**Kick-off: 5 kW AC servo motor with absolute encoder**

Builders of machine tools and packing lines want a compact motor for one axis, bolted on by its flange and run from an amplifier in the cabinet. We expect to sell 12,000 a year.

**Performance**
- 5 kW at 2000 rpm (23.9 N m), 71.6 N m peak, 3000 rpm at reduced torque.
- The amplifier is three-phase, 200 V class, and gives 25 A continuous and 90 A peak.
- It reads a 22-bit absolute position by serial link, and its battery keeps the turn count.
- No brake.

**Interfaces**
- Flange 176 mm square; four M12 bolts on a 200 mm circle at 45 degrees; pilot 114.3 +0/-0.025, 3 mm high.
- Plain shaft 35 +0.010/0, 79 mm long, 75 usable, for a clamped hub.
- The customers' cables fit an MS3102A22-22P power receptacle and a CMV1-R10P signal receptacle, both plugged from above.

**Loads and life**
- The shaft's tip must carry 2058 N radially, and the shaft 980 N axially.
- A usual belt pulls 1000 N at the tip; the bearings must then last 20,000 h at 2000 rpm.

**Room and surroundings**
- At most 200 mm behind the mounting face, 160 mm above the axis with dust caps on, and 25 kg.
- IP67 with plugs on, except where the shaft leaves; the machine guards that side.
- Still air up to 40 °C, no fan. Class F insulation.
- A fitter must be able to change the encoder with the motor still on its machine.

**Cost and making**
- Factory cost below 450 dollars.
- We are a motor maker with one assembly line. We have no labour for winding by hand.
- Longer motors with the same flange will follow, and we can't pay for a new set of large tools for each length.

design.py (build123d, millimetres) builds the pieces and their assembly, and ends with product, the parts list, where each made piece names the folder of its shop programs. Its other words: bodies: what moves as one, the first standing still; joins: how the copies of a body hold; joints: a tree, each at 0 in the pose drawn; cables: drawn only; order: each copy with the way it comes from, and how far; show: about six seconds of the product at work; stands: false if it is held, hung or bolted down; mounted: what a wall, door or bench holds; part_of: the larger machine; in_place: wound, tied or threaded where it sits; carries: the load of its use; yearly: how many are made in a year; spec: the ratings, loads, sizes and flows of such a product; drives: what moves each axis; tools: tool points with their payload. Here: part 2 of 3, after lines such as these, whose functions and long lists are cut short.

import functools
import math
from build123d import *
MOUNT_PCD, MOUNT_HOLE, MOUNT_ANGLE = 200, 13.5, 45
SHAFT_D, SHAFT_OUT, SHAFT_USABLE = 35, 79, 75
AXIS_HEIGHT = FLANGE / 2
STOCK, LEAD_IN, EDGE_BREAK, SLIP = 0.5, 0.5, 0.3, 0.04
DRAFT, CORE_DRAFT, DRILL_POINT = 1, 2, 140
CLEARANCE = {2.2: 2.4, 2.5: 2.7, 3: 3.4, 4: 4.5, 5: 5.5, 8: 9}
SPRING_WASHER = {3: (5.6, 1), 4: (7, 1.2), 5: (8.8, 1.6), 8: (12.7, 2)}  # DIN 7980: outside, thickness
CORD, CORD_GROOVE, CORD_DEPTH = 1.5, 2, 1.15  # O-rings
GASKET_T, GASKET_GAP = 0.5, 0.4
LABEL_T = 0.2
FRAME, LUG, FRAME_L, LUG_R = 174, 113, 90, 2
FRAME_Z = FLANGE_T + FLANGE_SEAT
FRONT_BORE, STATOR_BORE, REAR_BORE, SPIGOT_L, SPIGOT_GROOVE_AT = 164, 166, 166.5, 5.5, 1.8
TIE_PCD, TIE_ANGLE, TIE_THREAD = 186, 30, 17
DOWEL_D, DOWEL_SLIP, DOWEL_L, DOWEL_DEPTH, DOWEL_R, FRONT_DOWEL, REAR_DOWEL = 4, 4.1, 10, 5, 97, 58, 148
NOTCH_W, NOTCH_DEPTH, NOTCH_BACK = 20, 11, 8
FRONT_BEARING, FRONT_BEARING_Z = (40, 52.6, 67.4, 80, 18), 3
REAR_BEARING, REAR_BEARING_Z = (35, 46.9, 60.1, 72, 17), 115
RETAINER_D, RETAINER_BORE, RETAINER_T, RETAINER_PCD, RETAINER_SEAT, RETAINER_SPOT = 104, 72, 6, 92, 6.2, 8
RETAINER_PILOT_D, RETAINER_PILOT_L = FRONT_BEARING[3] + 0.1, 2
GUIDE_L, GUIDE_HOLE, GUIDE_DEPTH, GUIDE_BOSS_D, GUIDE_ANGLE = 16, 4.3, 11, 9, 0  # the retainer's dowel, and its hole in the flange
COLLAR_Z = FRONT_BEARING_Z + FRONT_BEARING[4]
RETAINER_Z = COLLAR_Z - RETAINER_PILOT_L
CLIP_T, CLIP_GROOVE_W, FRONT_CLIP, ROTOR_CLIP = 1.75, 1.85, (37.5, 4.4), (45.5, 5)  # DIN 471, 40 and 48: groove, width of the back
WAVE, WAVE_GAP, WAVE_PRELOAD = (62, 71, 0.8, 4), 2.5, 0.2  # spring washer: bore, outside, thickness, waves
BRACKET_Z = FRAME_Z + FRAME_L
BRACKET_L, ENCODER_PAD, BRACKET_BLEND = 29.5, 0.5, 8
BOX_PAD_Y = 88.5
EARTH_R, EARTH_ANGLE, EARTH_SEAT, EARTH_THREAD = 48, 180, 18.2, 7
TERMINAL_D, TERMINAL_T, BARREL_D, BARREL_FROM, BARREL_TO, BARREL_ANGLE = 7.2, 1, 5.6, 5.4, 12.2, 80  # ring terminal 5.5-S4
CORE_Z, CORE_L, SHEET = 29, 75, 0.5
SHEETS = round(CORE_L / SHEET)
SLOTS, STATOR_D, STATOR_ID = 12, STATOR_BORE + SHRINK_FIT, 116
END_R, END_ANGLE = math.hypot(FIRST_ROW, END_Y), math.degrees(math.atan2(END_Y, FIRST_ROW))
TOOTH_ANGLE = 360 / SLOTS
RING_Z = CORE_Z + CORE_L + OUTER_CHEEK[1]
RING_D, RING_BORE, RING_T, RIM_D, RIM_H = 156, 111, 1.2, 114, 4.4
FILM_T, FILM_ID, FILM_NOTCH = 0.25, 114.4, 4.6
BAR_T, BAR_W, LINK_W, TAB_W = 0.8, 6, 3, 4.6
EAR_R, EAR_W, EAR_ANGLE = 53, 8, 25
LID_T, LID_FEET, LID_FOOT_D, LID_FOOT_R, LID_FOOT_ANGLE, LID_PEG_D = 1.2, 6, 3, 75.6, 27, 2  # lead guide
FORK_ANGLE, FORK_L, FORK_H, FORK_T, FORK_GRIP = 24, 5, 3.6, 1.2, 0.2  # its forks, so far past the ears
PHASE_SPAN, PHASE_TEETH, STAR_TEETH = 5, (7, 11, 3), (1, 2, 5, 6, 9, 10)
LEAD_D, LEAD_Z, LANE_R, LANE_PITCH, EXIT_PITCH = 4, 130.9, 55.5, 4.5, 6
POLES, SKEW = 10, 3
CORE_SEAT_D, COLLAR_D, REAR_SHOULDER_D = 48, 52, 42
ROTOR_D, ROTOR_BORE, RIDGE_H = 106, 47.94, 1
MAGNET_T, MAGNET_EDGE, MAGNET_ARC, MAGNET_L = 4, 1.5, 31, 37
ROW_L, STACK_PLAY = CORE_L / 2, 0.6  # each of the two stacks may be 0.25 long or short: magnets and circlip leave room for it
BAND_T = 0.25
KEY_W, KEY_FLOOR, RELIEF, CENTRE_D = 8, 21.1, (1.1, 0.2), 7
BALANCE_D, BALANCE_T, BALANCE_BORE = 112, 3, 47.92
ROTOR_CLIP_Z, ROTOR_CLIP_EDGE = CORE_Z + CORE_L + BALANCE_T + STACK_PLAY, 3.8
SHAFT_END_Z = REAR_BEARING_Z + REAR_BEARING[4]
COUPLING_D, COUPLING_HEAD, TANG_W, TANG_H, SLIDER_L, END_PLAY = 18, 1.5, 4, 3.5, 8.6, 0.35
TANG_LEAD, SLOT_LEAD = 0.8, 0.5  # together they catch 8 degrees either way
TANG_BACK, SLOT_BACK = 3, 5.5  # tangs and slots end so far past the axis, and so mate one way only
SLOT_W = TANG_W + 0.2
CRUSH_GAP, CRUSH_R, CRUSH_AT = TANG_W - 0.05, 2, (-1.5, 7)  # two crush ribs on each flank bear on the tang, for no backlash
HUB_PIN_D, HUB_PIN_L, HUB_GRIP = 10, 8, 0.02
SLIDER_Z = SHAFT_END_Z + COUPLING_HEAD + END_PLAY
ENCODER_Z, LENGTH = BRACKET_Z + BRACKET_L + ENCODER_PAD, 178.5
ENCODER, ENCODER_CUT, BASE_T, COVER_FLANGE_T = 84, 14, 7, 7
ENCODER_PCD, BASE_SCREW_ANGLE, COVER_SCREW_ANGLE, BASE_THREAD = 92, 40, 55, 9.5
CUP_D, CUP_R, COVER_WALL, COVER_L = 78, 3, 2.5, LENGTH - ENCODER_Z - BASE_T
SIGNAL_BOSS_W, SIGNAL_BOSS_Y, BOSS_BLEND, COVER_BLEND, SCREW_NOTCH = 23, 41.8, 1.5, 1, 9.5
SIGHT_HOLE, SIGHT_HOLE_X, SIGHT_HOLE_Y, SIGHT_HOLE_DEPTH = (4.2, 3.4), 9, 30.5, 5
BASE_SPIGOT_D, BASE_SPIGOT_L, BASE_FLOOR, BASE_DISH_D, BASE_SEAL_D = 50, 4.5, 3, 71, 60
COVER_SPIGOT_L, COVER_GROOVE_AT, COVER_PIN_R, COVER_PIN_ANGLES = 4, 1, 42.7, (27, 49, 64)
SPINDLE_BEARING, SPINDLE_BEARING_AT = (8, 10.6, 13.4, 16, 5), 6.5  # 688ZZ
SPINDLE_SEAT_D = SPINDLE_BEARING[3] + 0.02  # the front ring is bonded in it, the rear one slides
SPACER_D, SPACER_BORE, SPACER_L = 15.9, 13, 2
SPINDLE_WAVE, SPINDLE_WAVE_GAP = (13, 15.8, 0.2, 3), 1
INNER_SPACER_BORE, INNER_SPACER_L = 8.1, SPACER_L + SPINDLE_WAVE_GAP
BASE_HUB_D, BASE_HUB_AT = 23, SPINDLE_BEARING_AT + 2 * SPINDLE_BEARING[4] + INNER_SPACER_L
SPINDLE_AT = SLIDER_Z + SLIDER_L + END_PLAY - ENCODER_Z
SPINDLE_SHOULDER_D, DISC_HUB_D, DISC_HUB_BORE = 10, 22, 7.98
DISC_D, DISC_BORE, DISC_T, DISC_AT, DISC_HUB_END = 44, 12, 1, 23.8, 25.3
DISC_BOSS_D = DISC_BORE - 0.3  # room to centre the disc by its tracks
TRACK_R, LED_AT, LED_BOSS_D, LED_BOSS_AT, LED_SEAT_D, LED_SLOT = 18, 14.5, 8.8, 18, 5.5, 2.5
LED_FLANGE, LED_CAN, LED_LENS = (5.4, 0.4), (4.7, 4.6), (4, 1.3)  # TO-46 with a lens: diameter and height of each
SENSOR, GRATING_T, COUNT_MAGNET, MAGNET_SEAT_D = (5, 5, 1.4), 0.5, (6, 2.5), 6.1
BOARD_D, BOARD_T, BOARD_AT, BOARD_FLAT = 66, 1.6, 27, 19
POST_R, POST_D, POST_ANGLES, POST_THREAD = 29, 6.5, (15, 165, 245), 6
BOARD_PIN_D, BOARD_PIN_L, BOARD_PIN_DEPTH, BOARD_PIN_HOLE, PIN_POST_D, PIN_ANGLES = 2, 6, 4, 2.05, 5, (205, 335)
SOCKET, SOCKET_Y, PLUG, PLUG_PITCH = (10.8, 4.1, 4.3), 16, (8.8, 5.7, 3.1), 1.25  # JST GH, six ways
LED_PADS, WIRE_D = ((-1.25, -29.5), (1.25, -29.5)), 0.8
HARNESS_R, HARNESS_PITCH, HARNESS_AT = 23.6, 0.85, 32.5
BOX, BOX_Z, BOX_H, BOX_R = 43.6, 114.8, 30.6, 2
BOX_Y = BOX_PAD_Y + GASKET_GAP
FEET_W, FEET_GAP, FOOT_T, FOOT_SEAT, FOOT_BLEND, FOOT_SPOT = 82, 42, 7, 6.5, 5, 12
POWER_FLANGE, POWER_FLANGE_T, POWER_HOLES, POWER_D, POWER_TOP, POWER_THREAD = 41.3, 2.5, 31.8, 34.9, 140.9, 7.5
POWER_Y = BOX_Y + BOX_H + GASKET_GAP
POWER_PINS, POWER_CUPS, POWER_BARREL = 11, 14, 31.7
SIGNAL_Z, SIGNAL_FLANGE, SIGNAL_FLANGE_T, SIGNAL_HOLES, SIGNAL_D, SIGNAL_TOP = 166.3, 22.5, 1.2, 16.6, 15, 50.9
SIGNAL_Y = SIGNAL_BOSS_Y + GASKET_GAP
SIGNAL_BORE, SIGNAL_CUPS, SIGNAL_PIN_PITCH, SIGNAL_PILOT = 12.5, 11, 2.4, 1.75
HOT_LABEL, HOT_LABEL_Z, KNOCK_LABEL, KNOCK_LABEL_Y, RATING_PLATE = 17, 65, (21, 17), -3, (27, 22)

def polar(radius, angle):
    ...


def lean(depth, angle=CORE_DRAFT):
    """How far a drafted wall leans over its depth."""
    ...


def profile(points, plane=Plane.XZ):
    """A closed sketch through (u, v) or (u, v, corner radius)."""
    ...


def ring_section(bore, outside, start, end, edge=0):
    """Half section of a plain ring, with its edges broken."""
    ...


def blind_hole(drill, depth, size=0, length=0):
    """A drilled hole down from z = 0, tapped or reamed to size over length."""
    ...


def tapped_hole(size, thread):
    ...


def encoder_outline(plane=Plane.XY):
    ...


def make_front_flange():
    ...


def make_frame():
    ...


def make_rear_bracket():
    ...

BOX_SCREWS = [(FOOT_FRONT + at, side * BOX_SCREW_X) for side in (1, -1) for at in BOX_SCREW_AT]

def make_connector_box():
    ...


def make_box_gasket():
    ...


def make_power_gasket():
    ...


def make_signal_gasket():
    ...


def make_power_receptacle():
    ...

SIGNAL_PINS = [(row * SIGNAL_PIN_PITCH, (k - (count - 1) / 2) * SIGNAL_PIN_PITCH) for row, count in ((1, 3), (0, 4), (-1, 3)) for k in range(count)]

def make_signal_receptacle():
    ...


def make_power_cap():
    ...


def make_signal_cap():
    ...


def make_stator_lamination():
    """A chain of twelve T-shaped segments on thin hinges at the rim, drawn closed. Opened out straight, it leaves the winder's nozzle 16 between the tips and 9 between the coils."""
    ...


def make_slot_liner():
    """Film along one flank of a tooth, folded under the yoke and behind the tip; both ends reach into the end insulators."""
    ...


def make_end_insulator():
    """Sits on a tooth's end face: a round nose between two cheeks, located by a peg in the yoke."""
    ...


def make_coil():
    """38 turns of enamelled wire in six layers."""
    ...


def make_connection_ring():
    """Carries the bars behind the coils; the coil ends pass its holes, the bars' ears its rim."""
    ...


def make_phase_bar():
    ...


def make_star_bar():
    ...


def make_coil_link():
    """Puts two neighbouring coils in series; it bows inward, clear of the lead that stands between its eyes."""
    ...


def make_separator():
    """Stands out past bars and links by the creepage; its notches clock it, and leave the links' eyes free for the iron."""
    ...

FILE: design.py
def make_lead_guide():
    """Covers bars and soldered eyes, so that the power leads lie on plastic; a fork grips each phase lead just past its ear."""
    forks, gap = PHASE_TEETH[0] * TOOTH_ANGLE + EAR_ANGLE + FORK_ANGLE, LEAD_D - FORK_GRIP
    with BuildPart() as guide:
        revolve(profile([(RING_BORE / 2, 0), (RING_D / 2, 0), (RING_D / 2 - lean(LID_T), LID_T, 0.4), (RING_BORE / 2 + lean(LID_T), LID_T, 0.4)]), Axis.Z)
        with BuildSketch():
            with PolarLocations(EAR_R - gap / 2 - FORK_T - 0.2, len(PHASE_TEETH), forks):
                Rectangle(gap + 4 * FORK_T, FORK_L + 0.6, align=(Align.MIN, Align.CENTER))
        extrude(amount=LID_T, taper=CORE_DRAFT)
        with BuildSketch(Plane.XY.offset(LID_T)):
            with PolarLocations(EAR_R, len(PHASE_TEETH), forks):
                with GridLocations(gap + FORK_T, 0, 2, 1):
                    RectangleRounded(FORK_T, FORK_L, 0.4)
        extrude(amount=FORK_H, taper=DRAFT)
        with BuildSketch():
            with PolarLocations(LID_FOOT_R, LID_FEET, LID_FOOT_ANGLE):
                Circle(LID_FOOT_D / 2)
        extrude(amount=-RIM_H, taper=DRAFT)
        with BuildSketch(Plane.XY.offset(-RIM_H)):
            with PolarLocations(LID_FOOT_R, len(PHASE_TEETH), LID_FOOT_ANGLE):
                Circle(LID_PEG_D / 2)
        extrude(amount=-RING_T, taper=5 * CORE_DRAFT)
    return guide.part


def make_earth_lug():
    with BuildPart() as lug:
        with BuildSketch():
            Circle(TERMINAL_D / 2)
            Rectangle(BARREL_FROM + 1, 4, align=(Align.MIN, Align.CENTER))
            Circle(2.15, mode=Mode.SUBTRACT)
        extrude(amount=-TERMINAL_T)
        with BuildSketch(Plane.YZ.offset(BARREL_FROM)):
            with Locations((0, BARREL_D / 2 - TERMINAL_T)):
                Circle(BARREL_D / 2)
                Circle(BARREL_D / 2 - TERMINAL_T, mode=Mode.SUBTRACT)
        extrude(amount=BARREL_TO - BARREL_FROM)
    return lug.part


# Rotor


def shaft_steps():
    """Diameter and rear end of each step, from the tip on."""
    return [(SHAFT_D + 0.005, SHAFT_USABLE - SHAFT_OUT), (FRONT_BEARING[0] + 0.008, COLLAR_Z), (COLLAR_D, CORE_Z - BALANCE_T),
            (CORE_SEAT_D, ROTOR_CLIP_Z + CLIP_GROOVE_W + ROTOR_CLIP_EDGE), (REAR_SHOULDER_D, REAR_BEARING_Z), (REAR_BEARING[0] + 0.008, SHAFT_END_Z)]


def shaft_corners():
    """Radius and z at both ends of each step."""
    starts = [-SHAFT_OUT, *(end for _, end in shaft_steps())]
    return [(d / 2, z) for (d, end), start in zip(shaft_steps(), starts) for z in (start, end)]


KEY_FROM, CENTRE_DEPTH = CORE_Z - BALANCE_T + LEAD_IN, CENTRE_D / 2 / lean(1, 30)


def make_shaft():
    corners = shaft_corners()
    with BuildPart() as shaft:
        revolve(profile([(0, CENTRE_DEPTH - SHAFT_OUT), (CENTRE_D / 2, -SHAFT_OUT), *corners, (0, SHAFT_END_Z)]), Axis.Z)
        rims = [corners[k] for k in (0, 2, 4, 5, 7, 9, 11)]
        chamfer([edge for edge in shaft.edges().filter_by(GeomType.CIRCLE) if any(math.dist((edge.radius, edge.arc_center.Z), rim) < 0.01 for rim in rims)], LEAD_IN)
        # Grinding reliefs at the shoulders, the circlips' grooves and the seat of the coupling hub
        for k, way in ((1, -1), (3, -1), (6, 1), (10, 1)):
            radius, z = corners[k]
            revolve(ring_section(2 * (radius - RELIEF[1]), 2 * radius + 0.4, z, z + way * RELIEF[0]), Axis.Z, mode=Mode.SUBTRACT)
        for groove, z in ((FRONT_CLIP[0], FRONT_BEARING_Z - CLIP_GROOVE_W), (ROTOR_CLIP[0], ROTOR_CLIP_Z)):
            revolve(ring_section(groove, COLLAR_D, z, z + CLIP_GROOVE_W), Axis.Z, mode=Mode.SUBTRACT)
        with Locations((0, 0, SHAFT_END_Z)):
            add(blind_hole(HUB_PIN_D - 0.2, HUB_PIN_L + 2, HUB_PIN_D, HUB_PIN_L + 1), mode=Mode.SUBTRACT)
        revolve(profile([(0, SHAFT_END_Z), (HUB_PIN_D / 2 + LEAD_IN, SHAFT_END_Z), (0, SHAFT_END_Z - (HUB_PIN_D / 2 + LEAD_IN) / lean(1, 30))]), Axis.Z, mode=Mode.SUBTRACT)
        # Keyway for the laminations' tongue
        with BuildSketch(Plane.XZ.offset(-KEY_FLOOR)):
            with Locations((0, KEY_FROM)):
                RectangleRounded(KEY_W, REAR_BEARING_Z - KEY_FROM, 2.5, align=(Align.CENTER, Align.MIN))
        extrude(amount=-COLLAR_D, mode=Mode.SUBTRACT)
    return shaft.part


def make_rotor_lamination():
    """The poles stand half the skew off the tongue, so a stack that is turned over gives the second row."""
    with BuildPart() as lamination:
        with BuildSketch():
            Circle(ROTOR_D / 2)
            with PolarLocations(ROTOR_D / 2, POLES, 90 + SKEW / 2 + 180 / POLES):
                RectangleRounded(2 * RIDGE_H, math.pi * ROTOR_D * (1 / POLES - MAGNET_ARC / 360) - 0.3, 0.3)
            Circle(ROTOR_BORE / 2, mode=Mode.SUBTRACT)
            with Locations((0, KEY_FLOOR + 0.2)):
                RectangleRounded(KEY_W - 0.1, 6, 0.3, align=(Align.CENTER, Align.MIN))
        extrude(amount=SHEET)
    return lamination.part


def make_rotor_magnet():
    """An arc that thins toward its edges, for a sinusoidal field."""
    r, half = ROTOR_D / 2, MAGNET_ARC / 2
    with BuildPart() as magnet:
        with BuildSketch():
            with BuildLine():
                seat = CenterArc((0, 0), r, -half, MAGNET_ARC)
                crown = ThreePointArc(polar(r + MAGNET_EDGE, -half), (r + MAGNET_T, 0), polar(r + MAGNET_EDGE, half))
                Line(seat @ 0, crown @ 0)
                Line(seat @ 1, crown @ 1)
            make_face()
        extrude(amount=MAGNET_L)
    return magnet.part


def plain_ring(bore, outside, length, edge=0):
    with BuildPart() as ring:
        revolve(ring_section(bore, outside, 0, length, edge), Axis.Z)
    return ring.part


def make_magnet_band():
    return plain_ring(ROTOR_D + 2 * MAGNET_T, ROTOR_D + 2 * (MAGNET_T + BAND_T), CORE_L)


def make_balance_ring():
    bore = BALANCE_BORE / 2
    with BuildPart() as ring:
        revolve(profile([(bore + LEAD_IN, 0), (BALANCE_D / 2, 0), (BALANCE_D / 2, BALANCE_T), (bore, BALANCE_T), (bore, LEAD_IN)]), Axis.Z)
    return ring.part


def make_bearing_retainer():
    """Its recess centres it on the bearing's outer ring; its dowel clocks it to the flange."""
    bore, pilot, r = RETAINER_BORE / 2, RETAINER_PILOT_D / 2, RETAINER_D / 2
    with BuildPart() as retainer:
        revolve(profile([(pilot + 0.3, 0), (r, 0), (r, RETAINER_T), (bore, RETAINER_T), (bore, RETAINER_PILOT_L), (pilot, RETAINER_PILOT_L, 0.4), (pilot, 0.3)]), Axis.Z)
        with PolarLocations(RETAINER_PCD / 2, 4, MOUNT_ANGLE):
            Hole(4 / 2)
        with Locations(polar(RETAINER_PCD / 2, GUIDE_ANGLE)):
            Hole(DOWEL_D / 2)
    return retainer.part


def inner_ring(bore, shoulder, _, outside, width):
    with BuildPart() as ring:
        revolve(ring_section(bore, shoulder, 0, width, 1), Axis.Z)
        with Locations((0, 0, width / 2)):
            Torus((bore + outside) / 4, 0.15 * (outside - bore) + 0.02, mode=Mode.SUBTRACT)
    return ring.part


def outer_ring(bore, shoulder, land, outside, width):
    """With both shields, and its balls as one ring"""
    with BuildPart() as ring:
        revolve(ring_section(land, outside, 0, width, 0.8), Axis.Z)
        for z in (1, width - 1.5):
            revolve(ring_section(shoulder + 0.4, land + 1, z, z + 0.5), Axis.Z)
        with Locations((0, 0, width / 2)):
            Torus((bore + outside) / 4, 0.15 * (outside - bore))
    return ring.part


def small_bearing(bore, shoulder, _, outside, width):
    """Inner and outer ring"""
    return plain_ring(bore, shoulder, width, 0.2), plain_ring(shoulder + 0.1, outside, width, 0.2)


def circlip(groove, back):
    r = groove / 2
    with BuildPart() as clip:
        with BuildSketch():
            with Locations((0, -1)):
                Circle(r + back - 1)
            with Locations([(side * 4, r + 3) for side in (1, -1)]):
                Circle(3)
                Circle(1.25, mode=Mode.SUBTRACT)
            Circle(r, mode=Mode.SUBTRACT)
            Rectangle(2.4, 2 * r, align=(Align.CENTER, Align.MIN), mode=Mode.SUBTRACT)
        extrude(amount=CLIP_T)
    return clip.part


def wave_washer(bore, outside, thickness, waves, gap):
    """Drawn as fitted, a little higher than its gap."""
    swing = (gap + WAVE_PRELOAD - thickness) / 2
    rims = [Edge.make_spline([(*polar(d / 2, a), swing * (1 + math.cos(math.radians(waves * a)))) for a in range(0, 360, 36 // waves)], periodic=True) for d in (bore, outside)]
    with BuildPart() as washer:
        add(Solid.extrude(Face.make_surface_from_curves(*rims), (0, 0, thickness)))
    return washer.part


def make_wave_washer():
    """3.7 high when free, it presses with 230 N."""
    return wave_washer(*WAVE, WAVE_GAP)


def make_spindle_spring():
    """1.6 high when free, it presses the spindle's outer rings apart with 12 N."""
    return wave_washer(*SPINDLE_WAVE, SPINDLE_WAVE_GAP)


# Coupling and encoder


def tang():
    """Along x on z = 0, from the rim to a little past the axis, with a lead-in on both flanks"""
    half = TANG_W / 2
    with BuildPart() as part:
        extrude(profile([(-half, 0), (half, 0), (half, TANG_H - TANG_LEAD), (half - TANG_LEAD, TANG_H), (TANG_LEAD - half, TANG_H), (-half, TANG_H - TANG_LEAD)], Plane.YZ.offset(-TANG_BACK)),
                amount=COUPLING_D, dir=(1, 0, 0))
        Cylinder(COUPLING_D / 2, 2 * TANG_H, mode=Mode.INTERSECT)
    return part.part


def tang_slot():
    """Down from z = 0, open toward +x and closed at its other end, with crush ribs and a lead-in"""
    middle = (COUPLING_D / 2 - SLOT_BACK, 0)
    with BuildPart() as slot:
        with BuildSketch():
            with Locations(middle):
                SlotOverall(COUPLING_D, SLOT_W)
            with Locations([(x, side * (CRUSH_GAP / 2 + CRUSH_R)) for x in CRUSH_AT for side in (1, -1)]):
                Circle(CRUSH_R, mode=Mode.SUBTRACT)
        extrude(amount=-TANG_H)
        with BuildSketch():
            with Locations(middle):
                SlotOverall(COUPLING_D + 2 * SLOT_LEAD, SLOT_W + 2 * SLOT_LEAD)
        extrude(amount=-2 * SLOT_LEAD, taper=45)
    return slot.part


def make_coupling_hub():
    """Pressed into the shaft's end; its tang drives the slider"""
    pin, r = (HUB_PIN_D + HUB_GRIP) / 2, COUPLING_D / 2
    with BuildPart() as hub:
        revolve(profile([(0, -HUB_PIN_L), (pin - LEAD_IN, -HUB_PIN_L), (pin, LEAD_IN - HUB_PIN_L), (pin, 0), (r, 0), (r, COUPLING_HEAD), (0, COUPLING_HEAD)]), Axis.Z)
        revolve(ring_section(2 * (pin - RELIEF[1]), COUPLING_D, -RELIEF[0], 0), Axis.Z, mode=Mode.SUBTRACT)
        with Locations((0, 0, COUPLING_HEAD)):
            add(tang())
    return hub.part


def make_coupling_slider():
    """A slot in each face, square to each other; it fits either way up"""
    with BuildPart() as slider:
        Cylinder(COUPLING_D / 2, SLIDER_L)
        with Locations(Location((0, 0, -SLIDER_L / 2), (180, 0, 0)), Location((0, 0, SLIDER_L / 2), 90)):
            add(tang_slot(), mode=Mode.SUBTRACT)
    return slider.part


SPINDLE_SEAT, SPINDLE_L = SPINDLE_BEARING_AT - SPINDLE_AT, DISC_HUB_END - SPINDLE_AT


def make_encoder_spindle():
    """Origin at the root of its tang; its other end holds the magnet"""
    r, shoulder, journal = COUPLING_D / 2, SPINDLE_SHOULDER_D / 2, SPINDLE_BEARING[0] / 2 + 0.002
    with BuildPart() as spindle:
        revolve(profile([(0, 0), (r, 0), (r, COUPLING_HEAD), (shoulder, COUPLING_HEAD), (shoulder, SPINDLE_SEAT), (journal, SPINDLE_SEAT),
                         (journal, SPINDLE_L - LEAD_IN), (journal - LEAD_IN, SPINDLE_L), (0, SPINDLE_L)]), Axis.Z)
        revolve(ring_section(2 * (journal - RELIEF[1]), COUPLING_D, SPINDLE_SEAT, SPINDLE_SEAT + RELIEF[0]), Axis.Z, mode=Mode.SUBTRACT)
        with Locations((0, 0, SPINDLE_L)):
            Hole(MAGNET_SEAT_D / 2, COUNT_MAGNET[1])
        with Locations(Plane((0, 0, 0), x_dir=(0, 1, 0), z_dir=(0, 0, -1))):
            add(tang())
    return spindle.part


def make_bearing_spacer():
    """Between the outer rings, under the spring"""
    return plain_ring(SPACER_BORE, SPACER_D, SPACER_L)


def make_inner_spacer():
    """Between the inner rings: it takes the disc hub's press to the spindle's shoulder, past the balls"""
    return plain_ring(INNER_SPACER_BORE, SPINDLE_SHOULDER_D, INNER_SPACER_L)


DISC_SEAT, DISC_HUB_L = DISC_AT - BASE_HUB_AT, DISC_HUB_END - BASE_HUB_AT


def make_disc_hub():
    """Clamps the bearings' inner rings and their spacer, and carries the code disc"""
    bore, nose, boss = DISC_HUB_BORE / 2, SPINDLE_SHOULDER_D / 2, DISC_BOSS_D / 2
    with BuildPart() as hub:
        revolve(profile([(bore + 0.3, 0), (nose, 0), (nose, 1.5), (DISC_HUB_D / 2, 1.5), (DISC_HUB_D / 2, DISC_SEAT), (boss, DISC_SEAT), (boss, DISC_HUB_L - 0.3),
                         (boss - 0.3, DISC_HUB_L), (bore, DISC_HUB_L), (bore, 0.3)]), Axis.Z)
    return hub.part


COUPLING_ROOM_D, COUPLING_ROOM = COUPLING_D + 4, SPINDLE_BEARING_AT - 1.5


@functools.cache
def encoder_base_casting():
    hub, seat, dish, top = BASE_HUB_D / 2, SPINDLE_BEARING[3] / 2 - STOCK, BASE_DISH_D / 2, BASE_T + COVER_SPIGOT_L
    spigot, rim = BASE_SPIGOT_D / 2 + STOCK, CUP_D / 2 + STOCK
    with BuildPart() as casting:
        extrude(encoder_outline(Plane.XY.offset(-STOCK)), amount=BASE_T + 2 * STOCK, taper=DRAFT)
        # Both spigots, the dish and the bearing hub
        revolve(profile([(0, -BASE_SPIGOT_L), (spigot, -BASE_SPIGOT_L), (spigot + lean(BASE_SPIGOT_L, 4), 0), (rim + lean(top), 0), (rim, top), (dish, top), (dish - lean(top - BASE_FLOOR, 3), BASE_FLOOR, 1.5),
                         (hub + 4, BASE_FLOOR, 1.5), (hub + lean(BASE_HUB_AT - COUPLING_ROOM), COUPLING_ROOM + 3, 3), (hub, BASE_HUB_AT + STOCK), (0, BASE_HUB_AT + STOCK)]), Axis.Z)
        revolve(profile([(0, BASE_HUB_AT + STOCK), (hub, BASE_HUB_AT + STOCK), (hub + lean(BASE_HUB_AT - COUPLING_ROOM), COUPLING_ROOM + 3, 3), (hub + 4, BASE_FLOOR, 1.5),
                         (dish - lean(top - BASE_FLOOR, 3), BASE_FLOOR, 1.5), (dish, top), (dish, BOARD_AT), (0, BOARD_AT)]), Axis.Z, mode=Mode.SUBTRACT)
        revolve(profile([(0, -BASE_SPIGOT_L), (spigot - 4, -BASE_SPIGOT_L), (spigot - 4.5, -STOCK, 1), (COUPLING_ROOM_D / 2 + 1, -STOCK, 1), (COUPLING_ROOM_D / 2 - 0.5, COUPLING_ROOM, 1),
                         (seat - 1.5, COUPLING_ROOM), (seat - 1.4, SPINDLE_BEARING_AT + STOCK), (seat - lean(BASE_HUB_AT - SPINDLE_BEARING_AT, 3), SPINDLE_BEARING_AT + STOCK), (seat, BASE_HUB_AT + STOCK),
                         (0, BASE_HUB_AT + STOCK)]), Axis.Z, mode=Mode.SUBTRACT)
        # Posts for the board's screws and dowels, and a lug for the LED
        with BuildSketch(Plane.XY.offset(BASE_FLOOR - 1)):
            with Locations([polar(POST_R, angle) for angle in POST_ANGLES]):
                Circle(POST_D / 2 + lean(BOARD_AT - BASE_FLOOR, DRAFT))
            with Locations([polar(POST_R, angle) for angle in PIN_ANGLES]):
                Circle(PIN_POST_D / 2 + lean(BOARD_AT - BASE_FLOOR, DRAFT))
        extrude(amount=BOARD_AT + STOCK - BASE_FLOOR + 1, taper=DRAFT)
        with BuildSketch(Plane.XY.offset(BASE_FLOOR - 1)):
            with Locations((0, -TRACK_R)):
                Circle(LED_BOSS_D / 2)
        extrude(amount=LED_BOSS_AT - BASE_FLOOR + 1, taper=1.5)
    return casting.part


def make_encoder_base():
    spigot, rim, root, top = (BASE_SPIGOT_D - SLIP) / 2, CUP_D / 2 - 0.1, CUP_D / 2 - CORD_DEPTH, BASE_T + COVER_SPIGOT_L
    groove, seat = BASE_T + COVER_GROOVE_AT, SPINDLE_SEAT_D / 2
    with BuildPart() as base:
        add(encoder_base_casting())
        revolve(profile([(spigot, 0), (ENCODER, 0), (ENCODER, -BASE_SPIGOT_L), (spigot - LEAD_IN, -BASE_SPIGOT_L), (spigot, LEAD_IN - BASE_SPIGOT_L)]), Axis.Z, mode=Mode.SUBTRACT)
        revolve(ring_section(BASE_SEAL_D - CORD_GROOVE, BASE_SEAL_D + CORD_GROOVE, 0, CORD_DEPTH), Axis.Z, mode=Mode.SUBTRACT)
        revolve(profile([(rim, BASE_T), (rim, groove), (root, groove), (root, groove + CORD_GROOVE), (rim, groove + CORD_GROOVE), (rim, top - 0.3), (rim - 0.3, top), (ENCODER, top), (ENCODER, BASE_T)]),
                Axis.Z, mode=Mode.SUBTRACT)
        revolve(profile([(0, COUPLING_ROOM), (seat - 1, COUPLING_ROOM), (seat - 1, SPINDLE_BEARING_AT), (seat, SPINDLE_BEARING_AT), (seat, BASE_HUB_AT - 0.3), (seat + 0.3, BASE_HUB_AT),
                         (BASE_HUB_D / 2 + 1, BASE_HUB_AT), (BASE_HUB_D / 2 + 1, BOARD_AT), (ENCODER, BOARD_AT), (ENCODER, BOARD_AT + 1), (0, BOARD_AT + 1)]), Axis.Z, mode=Mode.SUBTRACT)
        with PolarLocations(ENCODER_PCD / 2, 4, BASE_SCREW_ANGLE):
            Hole(CLEARANCE[4] / 2)
        with PolarLocations(ENCODER_PCD / 2, 4, COVER_SCREW_ANGLE):
            Hole(3 / 2)
        with Locations([(*polar(POST_R, angle), BOARD_AT) for angle in POST_ANGLES]):
            add(tapped_hole(2.5, POST_THREAD), mode=Mode.SUBTRACT)
        with Locations([(*polar(POST_R, angle), BOARD_AT) for angle in PIN_ANGLES]):
            add(blind_hole(BOARD_PIN_D - 0.1, BOARD_PIN_DEPTH + 1, BOARD_PIN_D, BOARD_PIN_DEPTH + 0.3), mode=Mode.SUBTRACT)
        # Seat of the LED, and a slot for its leads
        with Locations((0, -TRACK_R, LED_AT)):
            Cylinder(LED_SEAT_D / 2, LED_BOSS_AT - LED_AT, align=(Align.CENTER, Align.CENTER, Align.MIN), mode=Mode.SUBTRACT)
        with BuildSketch(Plane.XY.offset(LED_AT - 5)):
            with Locations((0, -TRACK_R - 2.25)):
                SlotCenterToCenter(6.5, LED_SLOT, rotation=90)
        extrude(amount=LED_BOSS_AT, mode=Mode.SUBTRACT)
    return base.part


SIGNAL_SEAT = Plane((0, SIGNAL_BOSS_Y, SIGNAL_Z - ENCODER_Z - BASE_T), x_dir=(0, 0, 1), z_dir=(0, 1, 0))


def cover_room():
    """The inside of the encoder cover, with the seat of its O-ring"""
    r, seat = CUP_D / 2 - COVER_WALL, CUP_D / 2
    with BuildPart() as room:
        revolve(profile([(0, 0), (seat + LEAD_IN, 0), (seat + 0.04, LEAD_IN), (seat - 0.04, COVER_SPIGOT_L + 0.4), (r, COVER_SPIGOT_L + 0.4),
                         (r - lean(COVER_L - COVER_FLANGE_T, DRAFT), COVER_L - COVER_WALL, 1), (0, COVER_L - COVER_WALL)]), Axis.Z)
        with BuildSketch(Plane.XY.offset(COVER_L - COVER_WALL)):
            with Locations([(side * SIGHT_HOLE_X, SIGHT_HOLE_Y + 2) for side in (1, -1)]):
                Rectangle(SIGHT_HOLE[0] + 3, SIGHT_HOLE[1] + 7)
        extrude(amount=COVER_WALL - SIGHT_HOLE_DEPTH - 1.5, taper=CORE_DRAFT, mode=Mode.SUBTRACT)
    return room.part


def cover_cores():
    """Hollows under the flange's corners"""
    with BuildPart() as cores:
        with BuildSketch():
            with Locations([polar(COVER_PIN_R, angle + 90 * k) for angle in COVER_PIN_ANGLES for k in range(4)]):
                Circle(1.4)
        extrude(amount=COVER_FLANGE_T - COVER_WALL, taper=DRAFT)
    return cores.part


def signal_holes():
    """Bore and pilot holes for the signal receptacle."""
    with BuildPart() as holes:
        with BuildSketch(SIGNAL_SEAT):
            Circle(SIGNAL_BORE / 2)
        extrude(amount=-9, taper=DRAFT)
        with BuildSketch(SIGNAL_SEAT):
            with GridLocations(SIGNAL_HOLES, SIGNAL_HOLES, 2, 2):
                Circle(SIGNAL_PILOT / 2)
        extrude(amount=-5.6)
    return holes.part


def boss_blend(side, z):
    """Section at z of the cove between the cup and one flank of its boss."""
    inward = lean(z - COVER_FLANGE_T, DRAFT)
    r, flank = CUP_D / 2 - inward, SIGNAL_BOSS_W / 2 + lean(COVER_L - z, DRAFT)
    centre = Vector(side * (flank + BOSS_BLEND), math.sqrt((r + BOSS_BLEND) ** 2 - (flank + BOSS_BLEND) ** 2))
    with BuildSketch(Plane.XY.offset(z)) as cove:
        with BuildLine():
            Polyline(centre.normalized() * (r - 1), centre, (side * (flank - 1), centre.Y), (side * (flank - 1), centre.Y - 3), close=True)
        make_face()
        with Locations(centre):
            Circle(BOSS_BLEND - 0.01, mode=Mode.SUBTRACT)
    return cove.sketch


def make_encoder_cover():
    r, half, slope = CUP_D / 2, SIGNAL_BOSS_W / 2, lean(COVER_L - COVER_FLANGE_T, DRAFT)
    with BuildPart() as cover:
        extrude(encoder_outline(), amount=COVER_FLANGE_T, taper=DRAFT)
        fillet(cover.faces().sort_by(Axis.Z)[-1].edges(), 0.6)
        with BuildSketch(Plane.XY.offset(COVER_FLANGE_T)):
            with PolarLocations(ENCODER_PCD / 2 + 5, 4, BASE_SCREW_ANGLE):
                SlotCenterToCenter(10, SCREW_NOTCH)
        extrude(amount=-COVER_FLANGE_T, taper=DRAFT, mode=Mode.SUBTRACT)
        revolve(profile([(0, COVER_FLANGE_T), (r, COVER_FLANGE_T), (r - slope, COVER_L, CUP_R), (0, COVER_L)]), Axis.Z)
        fillet([edge for edge in cover.edges().filter_by(GeomType.CIRCLE) if math.isclose(edge.radius, r)], COVER_BLEND)
        # Boss of the signal receptacle, blended into the cup, with two rectangular core holes under it
        extrude(profile([(-half - slope, COVER_FLANGE_T - 1), (half + slope, COVER_FLANGE_T - 1), (half, COVER_L), (-half, COVER_L)], Plane.XZ.offset(-SIGNAL_BOSS_Y)), amount=15)
        for side in (1, -1):
            loft([boss_blend(side, z) for z in (COVER_FLANGE_T - 1, COVER_L - CUP_R)])
        add(cover_room(), mode=Mode.SUBTRACT)
        add(cover_cores(), mode=Mode.SUBTRACT)
        add(signal_holes(), mode=Mode.SUBTRACT)
        with BuildSketch(Plane.XY.offset(COVER_L)):
            with Locations([(side * SIGHT_HOLE_X, SIGHT_HOLE_Y) for side in (1, -1)]):
                Rectangle(*SIGHT_HOLE)
        extrude(amount=-SIGHT_HOLE_DEPTH, taper=DRAFT, mode=Mode.SUBTRACT)
        with PolarLocations(ENCODER_PCD / 2, 4, COVER_SCREW_ANGLE):
            Hole(CLEARANCE[3] / 2)
    return cover.part


def make_encoder_board():
    with BuildPart() as board:
        with BuildSketch():
            Circle(BOARD_D / 2)
            with Locations((0, BOARD_FLAT)):
                Rectangle(BOARD_D, BOARD_D, align=(Align.CENTER, Align.MIN), mode=Mode.SUBTRACT)
            with Locations([polar(POST_R, angle) for angle in POST_ANGLES]):
                Circle(CLEARANCE[2.5] / 2, mode=Mode.SUBTRACT)
            with Locations([polar(POST_R, angle) for angle in PIN_ANGLES]):
                Circle(BOARD_PIN_HOLE / 2, mode=Mode.SUBTRACT)
            with Locations(LED_PADS):
                Circle(WIRE_D / 2, mode=Mode.SUBTRACT)
        extrude(amount=BOARD_T)
    return board.part


def block(length, width, height):
    with BuildPart() as part:
        Box(length, width, height, align=(Align.CENTER, Align.CENTER, Align.MIN))
    return part.part


def make_board_socket():
    with BuildPart() as socket:
        Box(*SOCKET, align=(Align.CENTER, Align.CENTER, Align.MIN))
        with Locations((0, 0.8 - SOCKET[1] / 2, (SOCKET[2] - PLUG[2]) / 2)):
            Box(*PLUG, align=(Align.CENTER, Align.MIN, Align.MIN), mode=Mode.SUBTRACT)
    return socket.part


def make_led():
    """A point source at the focus of its own lens. The beam spreads 2 degrees each way, which blurs the disc's 110 micron pitch by 21 at the grating."""
    (flange, rim), (can, top), (lens, rise) = LED_FLANGE, LED_CAN, LED_LENS
    with BuildPart() as led:
        with BuildSketch(Plane.XZ):
            with BuildLine():
                Polyline((0, top + rise), (0, 0), (flange / 2, 0), (flange / 2, rim), (can / 2, rim), (can / 2, top), (lens / 2, top))
                TangentArc((0, top + rise), (lens / 2, top), tangent=(1, 0))
            make_face()
        revolve(axis=Axis.Z)
        with GridLocations(2.5, 0, 2, 1):
            Box(0.5, 0.5, 4, align=(Align.CENTER, Align.CENTER, Align.MAX))
    return led.part


def pin(diameter, length, edge):
    with BuildPart() as part:
        Cylinder(diameter / 2, length, align=(Align.CENTER, Align.CENTER, Align.MIN))
        chamfer(part.edges().filter_by(GeomType.CIRCLE), edge)
    return part.part


# Labels and fasteners


def make_hot_label():
    with BuildPart() as label:
        with BuildSketch() as triangle:
            RegularPolygon(HOT_LABEL / math.sqrt(3), 3, rotation=90)
            fillet(triangle.vertices(), 0.6)
        extrude(amount=LABEL_T)
    return label.part


def oblong_label(width, height, corner):
    with BuildPart() as label:
        with BuildSketch():
            RectangleRounded(width, height, corner)
        extrude(amount=LABEL_T)
    return label.part


def make_knock_label():
    return oblong_label(*KNOCK_LABEL, 0.6)


def make_rating_plate():
    return oblong_label(*RATING_PLATE, 1.5)


def shank(size, length):
    tip = min(0.12 * size, 0.6)
    return [(0, -length), (size / 2 - tip, -length), (size / 2, tip - length), (size / 2, 0)]


def cap_screw(size, length):
    """ISO 4762"""
    head, key = {3: (5.5, 2.5), 4: (7, 3), 5: (8.5, 4), 8: (13, 6)}[size]
    with BuildPart() as screw:
        revolve(profile([*shank(size, length), (head / 2, 0), (head / 2, 0.9 * size), (head / 2 - 0.1 * size, size), (0, size)]), Axis.Z)
        with BuildSketch(Plane.XY.offset(size)):
            RegularPolygon(key / 2, 6, major_radius=False)
        extrude(amount=-0.55 * size, mode=Mode.SUBTRACT)
    return screw.part


def pan_screw(size, length):
    """ISO 7045, and the tapping screw with the same head"""
    head, height = {2.2: (4.2, 1.8), 2.5: (5, 2.1), 3: (5.6, 2.4)}[size]
    with BuildPart() as screw:
        revolve(profile([*shank(size, length), (head / 2, 0), (head / 2, height, 0.55 * height), (0, height)]), Axis.Z)
        with BuildSketch(Plane.XY.offset(height)):
            Rectangle(0.55 * head, 0.13 * head)
            Rectangle(0.13 * head, 0.55 * head)
        extrude(amount=-0.6 * height, mode=Mode.SUBTRACT)
    return screw.part

def spring_washer(size):
    """DIN 7980, pressed flat"""
    outside, thickness = SPRING_WASHER[size]
    with BuildPart() as washer:
        revolve(ring_section(size + 0.1, outside, 0, thickness, thickness / 8), Axis.Z, 354)
    return washer.part


def o_ring(bore):
    with BuildPart() as ring:
        Torus((bore + CORD) / 2, CORD / 2)
    return ring.part


# Places. The motor lies with its flange at x = 0 and its encoder toward +x.

MOTOR = Plane((0, 0, AXIS_HEIGHT), x_dir=(0, 1, 0), z_dir=(1, 0, 0)).location
OVER = Rot(0, 180, 0)
# Bores of the O-rings, as their grooves stretch them from the whole millimetre below
FRONT_SEAL, REAR_SEAL, COVER_SEAL, BASE_SEAL = FRONT_BORE - 2 * CORD_DEPTH, REAR_BORE - 2 * CORD_DEPTH, CUP_D - 2 * CORD_DEPTH, BASE_SEAL_D - CORD_GROOVE
LEVEL = [RING_Z + RING_T + k * (BAR_T + FILM_T) for k in range(4)]
LINK_LEVELS = {0: 0, 2: 1, 4: 0, 6: 1, 8: 0, 10: 1}
POLE_ANGLES = [(row, 90 + (0.5 - row) * SKEW + k * 360 / POLES) for row in (0, 1) for k in range(POLES)]


def on_axis(z, turn=0):
    return MOTOR * Pos(0, 0, z) * Rot(0, 0, turn)


def around(z, diameter, angle):
    return [on_axis(z, angle + 90 * k) * Pos(diameter / 2, 0) for k in range(4)]


def on_tooth(z, tooth):
    return on_axis(z, tooth * TOOTH_ANGLE)


def on_top(z, height):
    return Pos(z, 0, AXIS_HEIGHT + height)


def square(place, pitch):
    return [place * Pos(x * pitch / 2, y * pitch / 2) for x in (1, -1) for y in (1, -1)]


def over_washer(places, size):
    return [place * Pos(0, 0, SPRING_WASHER[size][1]) for place in places]


FRONT_TIES = [place * OVER for place in around(NOTCH_DEPTH, TIE_PCD, TIE_ANGLE)]
RETAINER_SEATS = [place * OVER for place in around(RETAINER_SEAT, RETAINER_PCD, MOUNT_ANGLE)]
REAR_TIES = around(BRACKET_Z + BRACKET_L, TIE_PCD, TIE_ANGLE)
BOX_SEATS = [on_top(BOX_Z, BOX_Y + FOOT_SEAT) * Pos(x, y) for x, y in BOX_SCREWS]
POWER_SEATS = square(on_top(BOX_Z, POWER_Y + POWER_FLANGE_T), POWER_HOLES)
BASE_SEATS = around(ENCODER_Z + BASE_T, ENCODER_PCD, BASE_SCREW_ANGLE)
COVER_SEATS = around(ENCODER_Z + BASE_T + COVER_FLANGE_T, ENCODER_PCD, COVER_SCREW_ANGLE)
COVER_WASHERS = [place * Pos(0, 0, 0.5) for place in COVER_SEATS]
EARTH = on_axis(BRACKET_Z + EARTH_SEAT, EARTH_ANGLE) * Pos(EARTH_R, 0) * Rot(0, 0, BARREL_ANGLE)
SPINDLE_BEARINGS = [on_axis(ENCODER_Z + SPINDLE_BEARING_AT + k * (SPINDLE_BEARING[4] + INNER_SPACER_L)) for k in (0, 1)]
BOARD = on_axis(ENCODER_Z + BOARD_AT)
PLUG_PLACE = BOARD * Pos(0, SOCKET_Y + 0.8 + (PLUG[1] - SOCKET[1]) / 2, BOARD_T + (SOCKET[2] - PLUG[2]) / 2)
SQUEEZE = (GASKET_T - GASKET_GAP) / 2

if __name__ == "__main__":
    stator_lamination, rotor_lamination, coil, magnet = make_stator_lamination(), make_rotor_lamination(), make_coil(), make_rotor_magnet()
    liner, insulator, phase_bar, link, separator = make_slot_liner(), make_end_insulator(), make_phase_bar(), make_coil_link(), make_separator()
    balance_ring, dowel, board_dowel = make_balance_ring(), pin(DOWEL_D, DOWEL_L, 0.4), pin(BOARD_PIN_D, BOARD_PIN_L, 0.3)
    small_inner, small_outer = small_bearing(*SPINDLE_BEARING)
    washers = {size: spring_washer(size) for size in SPRING_WASHER}
    flange_screw, bracket_screw, box_screw, power_screw = cap_screw(8, 25), cap_screw(8, 45), cap_screw(5, 16), cap_screw(3, 10)
    retainer_screw, base_screw, flat_washer = cap_screw(4, 20), cap_screw(4, 16), plain_ring(3.2, 7, 0.5)
    cover_screw, board_screw, signal_screw = pan_screw(3, 14), pan_screw(2.5, 6), pan_screw(2.2, 6.5)
    assembly = Compound(children=[
        on_axis(FRAME_Z) * make_frame(),  # Frame-1
        on_axis(0) * make_front_flange(),  # Front flange-1
        on_axis(BRACKET_Z) * make_rear_bracket(),  # Rear bracket-1
        on_axis(FRAME_Z + SPIGOT_GROOVE_AT + CORD_GROOVE / 2) * o_ring(FRONT_SEAL),  # Flange O-ring-1
        on_axis(BRACKET_Z - SPIGOT_GROOVE_AT - CORD_GROOVE / 2) * o_ring(REAR_SEAL),  # Bracket O-ring-1
        *[on_axis(z - DOWEL_DEPTH, angle) * Pos(DOWEL_R, 0) * dowel for z, angle in ((FRAME_Z, FRONT_DOWEL), (BRACKET_Z, REAR_DOWEL))],  # Dowel
        *[place * washers[8] for place in FRONT_TIES + REAR_TIES],  # Spring washer M8
        *[place * flange_screw for place in over_washer(FRONT_TIES, 8)],  # Flange screw
        *[place * bracket_screw for place in over_washer(REAR_TIES, 8)],  # Bracket screw
        *[on_tooth(CORE_Z + k * SHEET, 0) * stator_lamination for k in range(SHEETS)],  # Stator lamination
        *[on_tooth(CORE_Z + CORE_L / 2, k) * Rot(turn, 0, 0) * liner for k in range(SLOTS) for turn in (0, 180)],  # Slot liner
        *[on_tooth(z, k) * Rot(turn, 0, 0) * insulator for z, turn in ((CORE_Z, 180), (CORE_Z + CORE_L, 0)) for k in range(SLOTS)],  # End insulator
        *[on_tooth(CORE_Z + CORE_L / 2, k) * coil for k in range(SLOTS)],  # Coil
        on_tooth(RING_Z, 0) * make_connection_ring(),  # Connection ring-1
        on_tooth(LEVEL[0], 0) * make_star_bar(),  # Star bar-1
        *[on_tooth(LEVEL[level], k + 0.5) * Rot(0, 0, END_ANGLE) * link for k, level in LINK_LEVELS.items()],  # Coil link
        *[on_tooth(z - FILM_T, 0) * separator for z in LEVEL[1:]],  # Separator
        *[on_tooth(z, k) * phase_bar for z, k in zip(LEVEL[1:], PHASE_TEETH)],  # Phase bar
        on_tooth(RING_Z + RING_T + RIM_H, 0) * make_lead_guide(),  # Lead guide-1
        EARTH * make_earth_lug(),  # Earth lug-1
        EARTH * Pos(0, 0, -TERMINAL_T) * OVER * washers[4],  # Spring washer M4-1
        EARTH * Pos(0, 0, -TERMINAL_T - SPRING_WASHER[4][1]) * OVER * cap_screw(4, 8),  # Earth screw-1
        on_axis(0) * make_shaft(),  # Shaft-1
        *[on_axis(z) * balance_ring for z in (CORE_Z - BALANCE_T, CORE_Z + CORE_L)],  # Balance ring
        *[(on_axis(CORE_Z + k * SHEET) if k < SHEETS / 2 else on_axis(CORE_Z + (k + 1) * SHEET) * OVER) * rotor_lamination for k in range(SHEETS)],  # Rotor lamination
        *[on_axis(CORE_Z + (row + 0.5) * ROW_L - MAGNET_L / 2, angle) * magnet for row, angle in POLE_ANGLES],  # Rotor magnet
        on_axis(CORE_Z) * make_magnet_band(),  # Magnet band-1
        on_axis(FRONT_BEARING_Z) * inner_ring(*FRONT_BEARING),  # Front bearing inner-1
        on_axis(FRONT_BEARING_Z) * outer_ring(*FRONT_BEARING),  # Front bearing outer-1
        on_axis(FRONT_BEARING_Z - CLIP_T) * circlip(*FRONT_CLIP),  # Circlip-1
        on_axis(ROTOR_CLIP_Z, 180) * circlip(*ROTOR_CLIP),  # Rotor circlip-1
        on_axis(RETAINER_Z) * make_bearing_retainer(),  # Bearing retainer-1
        on_axis(RETAINER_Z + RETAINER_T - GUIDE_L, GUIDE_ANGLE) * Pos(RETAINER_PCD / 2, 0) * pin(DOWEL_D, GUIDE_L, 0.4),  # Retainer dowel-1
        *[place * washers[4] for place in RETAINER_SEATS],  # Spring washer M4
        *[place * retainer_screw for place in over_washer(RETAINER_SEATS, 4)],  # Retainer screw
        on_axis(REAR_BEARING_Z) * inner_ring(*REAR_BEARING),  # Rear bearing inner-1
        on_axis(REAR_BEARING_Z) * outer_ring(*REAR_BEARING),  # Rear bearing outer-1
        on_axis(SHAFT_END_Z - WAVE_PRELOAD) * make_wave_washer(),  # Wave washer-1
        on_axis(SHAFT_END_Z) * make_coupling_hub(),  # Coupling hub-1
        on_axis(SLIDER_Z + SLIDER_L / 2) * make_coupling_slider(),  # Coupling slider-1
        on_axis(ENCODER_Z) * make_encoder_base(),  # Encoder base-1
        on_axis(ENCODER_Z + CORD_DEPTH - CORD / 2) * o_ring(BASE_SEAL),  # Base O-ring-1
        on_axis(ENCODER_Z + BASE_T + COVER_GROOVE_AT + CORD_GROOVE / 2) * o_ring(COVER_SEAL),  # Cover O-ring-1
        *[place * washers[4] for place in BASE_SEATS],  # Spring washer M4
        *[place * base_screw for place in over_washer(BASE_SEATS, 4)],  # Base screw
        *[place * small_inner for place in SPINDLE_BEARINGS],  # Spindle bearing inner
        *[place * small_outer for place in SPINDLE_BEARINGS],  # Spindle bearing outer
        SPINDLE_BEARINGS[0] * Pos(0, 0, SPINDLE_BEARING[4]) * make_bearing_spacer(),  # Bearing spacer-1
        SPINDLE_BEARINGS[0] * Pos(0, 0, SPINDLE_BEARING[4]) * make_inner_spacer(),  # Inner spacer-1
        SPINDLE_BEARINGS[1] * Pos(0, 0, -SPINDLE_WAVE_GAP - WAVE_PRELOAD / 2) * make_spindle_spring(),  # Spindle spring-1
        on_axis(ENCODER_Z + SPINDLE_AT) * make_encoder_spindle(),  # Encoder spindle-1
        on_axis(ENCODER_Z + BASE_HUB_AT) * make_disc_hub(),  # Disc hub-1
        on_axis(ENCODER_Z + DISC_AT) * plain_ring(DISC_BORE, DISC_D, DISC_T, 0.2),  # Code disc-1
        on_axis(ENCODER_Z + DISC_HUB_END - COUNT_MAGNET[1]) * pin(*COUNT_MAGNET, 0.2),  # Counter magnet-1
        on_axis(ENCODER_Z + LED_AT, -90) * Pos(TRACK_R, 0) * make_led(),  # LED-1
        *[BOARD * Pos(*polar(POST_R, angle), -BOARD_PIN_DEPTH) * board_dowel for angle in PIN_ANGLES],  # Board dowel
        BOARD * make_encoder_board(),  # Encoder board-1
        BOARD * Pos(0, -TRACK_R, -SENSOR[2]) * block(*SENSOR),  # Photodiode array-1
        BOARD * Pos(0, -TRACK_R, -SENSOR[2] - GRATING_T) * block(*SENSOR[:2], GRATING_T),  # Fixed grating-1
        BOARD * Pos(0, SOCKET_Y, BOARD_T) * make_board_socket(),  # Board socket-1
        PLUG_PLACE * block(*PLUG),  # Harness plug-1
        *[BOARD * Pos(*polar(POST_R, angle), BOARD_T) * board_screw for angle in POST_ANGLES],  # Board screw
        on_axis(ENCODER_Z + BASE_T) * make_encoder_cover(),  # Encoder cover-1
        *[place * flat_washer for place in COVER_SEATS],  # Cover washer
        *[place * washers[3] for place in COVER_WASHERS + POWER_SEATS],  # Spring washer M3
        *[place * cover_screw for place in over_washer(COVER_WASHERS, 3)],  # Cover screw
        on_top(SIGNAL_Z, SIGNAL_BOSS_Y - SQUEEZE) * make_signal_gasket(),  # Signal gasket-1
        on_top(SIGNAL_Z, SIGNAL_Y) * make_signal_receptacle(),  # Signal receptacle-1
        *[place * signal_screw for place in square(on_top(SIGNAL_Z, SIGNAL_Y + SIGNAL_FLANGE_T), SIGNAL_HOLES)],  # Signal screw
        on_top(SIGNAL_Z, SIGNAL_TOP) * make_signal_cap(),  # Signal cap-1
        on_top(BOX_Z, BOX_PAD_Y - SQUEEZE) * make_box_gasket(),  # Box gasket-1
        on_top(BOX_Z, BOX_Y) * make_connector_box(),  # Connector box-1
        *[place * washers[5] for place in BOX_SEATS],  # Spring washer M5
        *[place * box_screw for place in over_washer(BOX_SEATS, 5)],  # Box screw
        on_top(BOX_Z, BOX_Y + BOX_H - SQUEEZE) * make_power_gasket(),  # Power gasket-1
        on_top(BOX_Z, POWER_Y) * make_power_receptacle(),  # Power receptacle-1
        *[place * power_screw for place in over_washer(POWER_SEATS, 3)],  # Power screw
        on_top(BOX_Z, POWER_TOP) * make_power_cap(),  # Power cap-1
        Pos(HOT_LABEL_Z, -FRAME / 2, AXIS_HEIGHT) * Rot(90, 0, 0) * make_hot_label(),  # Hot label-1
        Pos(FRAME_Z + FRAME_L / 2, FRAME / 2, AXIS_HEIGHT) * Rot(-90, 0, 0) * make_rating_plate(),  # Rating plate-1
        on_axis(LENGTH) * Pos(0, KNOCK_LABEL_Y) * make_knock_label(),  # Knock label-1
    ])


# Leads


def waypoint(x, y, z, way):
    """A cable's point and heading, from the motor's own axes."""
    return ["stator", [round(v, 2) for v in (z, x, AXIS_HEIGHT + y)], [round(v, 3) for v in (way[2], way[0], way[1])]]


def on_lane(radius, angle, z):
    """On a circle round the shaft, heading counter-clockwise."""
    return waypoint(*polar(radius, angle), z, (*polar(1, angle + 90), 0))


def lane_points(radius, start, end, z):
    return [on_lane(radius, angle, z) for angle in range(end, start - 1, -30)][::-1]


def leave_lane(radius, x, bend, z):
    """A bend out of a lane, to straight up at x."""
    angle = math.degrees(math.acos((x + bend) / (radius + bend)))
    return [on_lane(radius, angle, z), waypoint(x, polar(radius + bend, angle)[1], z, (0, 1, 0))]


def off_ear(phase):
    angle = PHASE_TEETH[phase] * TOOTH_ANGLE + EAR_ANGLE
    return [on_lane(EAR_R, angle, LEVEL[phase + 1] + BAR_T + LEAD_D / 2), *(on_lane(EAR_R, angle + FORK_ANGLE + past, LEAD_Z) for past in (-4, 3))]


def off_lug():
    way = polar(1, EARTH_ANGLE + BARREL_ANGLE)
    x, y = (at + BARREL_TO * step for at, step in zip(polar(EARTH_R, EARTH_ANGLE), way))
    return [waypoint(x, y, BRACKET_Z + EARTH_SEAT + BARREL_D / 2 - TERMINAL_T, (*way, 0)), waypoint(x + 8 * way[0], y + 8 * way[1], LEAD_Z, (*way, 0))]


def power_lead(first, lane, start, pin_x, pin_z):
    """Round the bearing's hub on the lead guide, which leaves slack to lift the receptacle, then through the bracket's window to a solder cup."""
    radius, x, window, cup = LANE_R + lane * LANE_PITCH, (lane - 1.5) * EXIT_PITCH, RING_D / 2 - 0.5, POWER_Y - POWER_CUPS
    slope = 2 * math.atan2(LEAD_Z - pin_z, cup - window)
    points = [*first, *lane_points(radius, start, 410, LEAD_Z), *leave_lane(radius, x, 3.25 * LEAD_D, LEAD_Z)]
    if radius + 3 * LEAD_D < window:
        points.append(waypoint(x, window, LEAD_Z, (0, 1, 0)))
    return [*points, waypoint((x + pin_x) / 2, (window + cup) / 2, (LEAD_Z + pin_z) / 2, (2 * (pin_x - x) / (cup - window), math.cos(slope), -math.sin(slope))),
            waypoint(pin_x, cup, pin_z, (0, 1, 0))]


def signal_wire(lane, pin):
    """From the plug once round over the board, so that the cover can be held aside, and up to a solder cup."""
    radius, x, z = HARNESS_R + lane * HARNESS_PITCH, (lane - 2.5) * PLUG_PITCH, ENCODER_Z + HARNESS_AT
    bend = (radius ** 2 - x ** 2 - PLUG_BACK ** 2) / (2 * (radius - x))
    angle = math.degrees(math.atan2(PLUG_BACK, x - bend))
    cup_z, cup_x = SIGNAL_Z + SIGNAL_PINS[pin][0], SIGNAL_PINS[pin][1]
    return [waypoint(x, PLUG_BACK, PLUG_Z, (0, 1, 0)), on_lane(radius, angle, PLUG_Z), *lane_points(radius, 130, 405, z), *leave_lane(radius, cup_x, 3.25 * WIRE_D, cup_z),
            waypoint(cup_x, SIGNAL_Y - SIGNAL_CUPS, cup_z, (0, 1, 0))]


CUP = POWER_PINS / 2
POWER_LEADS = {
    "red": power_lead(off_ear(0), 1, 285, -CUP, BOX_Z - CUP),
    "white": power_lead(off_ear(1), 0, 400, -CUP, BOX_Z + CUP),
    "black": power_lead(off_ear(2), 3, 200, CUP, BOX_Z + CUP),
    "green": power_lead(off_lug(), 2, 230, CUP, BOX_Z - CUP),
}
PLUG_BACK, PLUG_Z = SOCKET_Y + 0.8 - SOCKET[1] / 2 + PLUG[1], ENCODER_Z + BOARD_AT + BOARD_T + SOCKET[2] / 2
SIGNAL_LEADS = {colour: signal_wire(lane, pin) for lane, (colour, pin) in enumerate((("red", 0), ("black", 4), ("blue", 1), ("white", 5), ("orange", 2), ("green", 6)))}
LED_LEADS = {colour: [waypoint(side * 0.65, side * 1.25 - TRACK_R, ENCODER_Z + LED_AT - 3.5, (0, -1, 0)), waypoint(side * 0.65, y + 5, ENCODER_Z + LED_AT - 3.5, (0, -1, 0)),
                      waypoint(x, y, ENCODER_Z + LED_AT + 1.5, (0, 0, 1)), waypoint(x, y, ENCODER_Z + BOARD_AT, (0, 0, 1))]
             for colour, side, (x, y) in zip(("black", "red"), (-1, 1), LED_PADS)}


def copies(name, last, first=1):
    return [f"{name}-{k}" for k in range(first, last + 1)]


def put(names, way, travel):
    return {"put": [names] if isinstance(names, str) else names, "from": list(way), "travel": travel}


def stacked(name, sheets):
    return {"group": name, "steps": [{"put": sheets[:1]}, *[put(sheet, REAR, 2) for sheet in sheets[1:]]]}


def made(name, material, finish, **more):
    return {name: {"folder": name.lower().replace(" ", "_"), "material": material, "finish": finish, **more}}


def bought(name, what, finish=None, **more):
    return {name: {"bought": what, **({"finish": finish} if finish else {}), **more}}


FRONT, REAR, UP = (-1, 0, 0), (1, 0, 0), (0, 0, 1)
STATOR_SHEETS, ROTOR_SHEETS = copies("Stator lamination", SHEETS), copies("Rotor lamination", SHEETS)
ROTOR_STACKS = ROTOR_SHEETS[:SHEETS // 2], ROTOR_SHEETS[SHEETS // 2:]
COILS, MAGNETS = copies("Coil", SLOTS), copies("Rotor magnet", 2 * POLES)
LINKS = [[f"Coil link-{n + 1}" for n, at in enumerate(LINK_LEVELS.values()) if at == level] for level in (0, 1)]
PAINT, ZINC, BRIGHT = "#151517 paint", "zinc steel", "stainless steel"

product = {
    "name": "AC servo motor, 5 kW, 176 mm flange",
    "yearly": 12000,
    "pieces": {
        **made("Frame", "aluminium 6063-T6", PAINT),
        **made("Front flange", "aluminium A380", PAINT),
        **made("Rear bracket", "aluminium A380", PAINT),
        **made("Connector box", "aluminium A380", PAINT),
        **made("Encoder base", "aluminium A380", PAINT),
        **made("Encoder cover", "PBT-GF30", "#2c2c2e plastic"),
        **made("Stator lamination", "electrical steel M400-50A", "steel"),
        **made("Slot liner", "PET", "white plastic"),  # a class F laminate with a PET core
        **made("End insulator", "PPS-GF40", "#e6dcb8 plastic"),
        **made("Coil", "copper", "copper"),
        **made("Connection ring", "PPS-GF40", "#e6dcb8 plastic"),
        **made("Star bar", "copper", "copper"),
        **made("Phase bar", "copper", "copper"),
        **made("Coil link", "copper", "copper"),
        **made("Separator", "silicone", "white plastic"),
        **made("Lead guide", "PPS-GF40", "#e6dcb8 plastic"),
        **made("Shaft", "steel C45", "steel"),
        **made("Rotor lamination", "electrical steel M400-50A", "steel"),
        **made("Balance ring", "brass C260", "brass"),
        **made("Bearing retainer", "mild steel S235", ZINC),
        **made("Coupling hub", "stainless steel 303", BRIGHT),
        **made("Coupling slider", "acetal (POM)", "white plastic"),
        **made("Encoder spindle", "stainless steel 303", BRIGHT),
        **made("Bearing spacer", "stainless steel 303", BRIGHT),
        **made("Inner spacer", "stainless steel 303", BRIGHT),
        **made("Disc hub", "stainless steel 303", BRIGHT),
        **made("Encoder board", "FR4", "green plastic"),
        **made("Box gasket", "rubber NBR", "black rubber"),
        **made("Power gasket", "rubber NBR", "black rubber"),
        **made("Signal gasket", "rubber NBR", "black rubber"),
        **made("Power cap", "LDPE", "#e0262e plastic", flexible=True),
        **made("Signal cap", "LDPE", "#e0262e plastic", flexible=True),
        **made("Hot label", "PET", "#f0d020 plastic"),
        **made("Knock label", "PET", "white plastic"),
        **made("Rating plate", "PET", "white plastic"),
        **bought("Rotor magnet", "NdFeB arc magnet N42UH, R53 x 4 x 37", "nickel", material="NdFeB", grams=26.1),
        **bought("Magnet band", "glass-fibre banding tape, class H", "#d8cf9a plastic", material="glass fibre", grams=12),
        **bought("Front bearing inner", "ball bearing 6208ZZ, 40 x 80 x 18", "steel", material="steel", grams=120),
        **bought("Front bearing outer", "ball bearing 6208ZZ, 40 x 80 x 18", "steel", material="steel", grams=250),
        **bought("Rear bearing inner", "ball bearing 6207ZZ, 35 x 72 x 17", "steel", material="steel", grams=95),
        **bought("Rear bearing outer", "ball bearing 6207ZZ, 35 x 72 x 17", "steel", material="steel", grams=195),
        **bought("Spindle bearing inner", "BEARING 688"),
        **bought("Spindle bearing outer", "BEARING 688"),
        **bought("Circlip", "circlip DIN 471 40 x 1.75", "blackened steel", material="spring steel", grams=6, flexible=True),
        **bought("Rotor circlip", "circlip DIN 471 48 x 1.75", "blackened steel", material="spring steel", grams=8, flexible=True),
        **bought("Wave washer", "wave spring washer for bearing 6207, 62 x 71 x 0.8, 3.7 high", "steel", material="spring steel", grams=6, flexible=True),
        **bought("Spindle spring", "wave spring washer for bearing 688, 13 x 15.8 x 0.2, 1.6 high", "steel", material="spring steel", grams=0.1, flexible=True),
        **bought("Flange O-ring", f"ORING {int(FRONT_SEAL)}x{CORD}"),
        **bought("Bracket O-ring", f"ORING {int(REAR_SEAL)}x{CORD}"),
        **bought("Base O-ring", f"ORING {int(BASE_SEAL)}x{CORD}"),
        **bought("Cover O-ring", f"ORING {int(COVER_SEAL)}x{CORD}"),
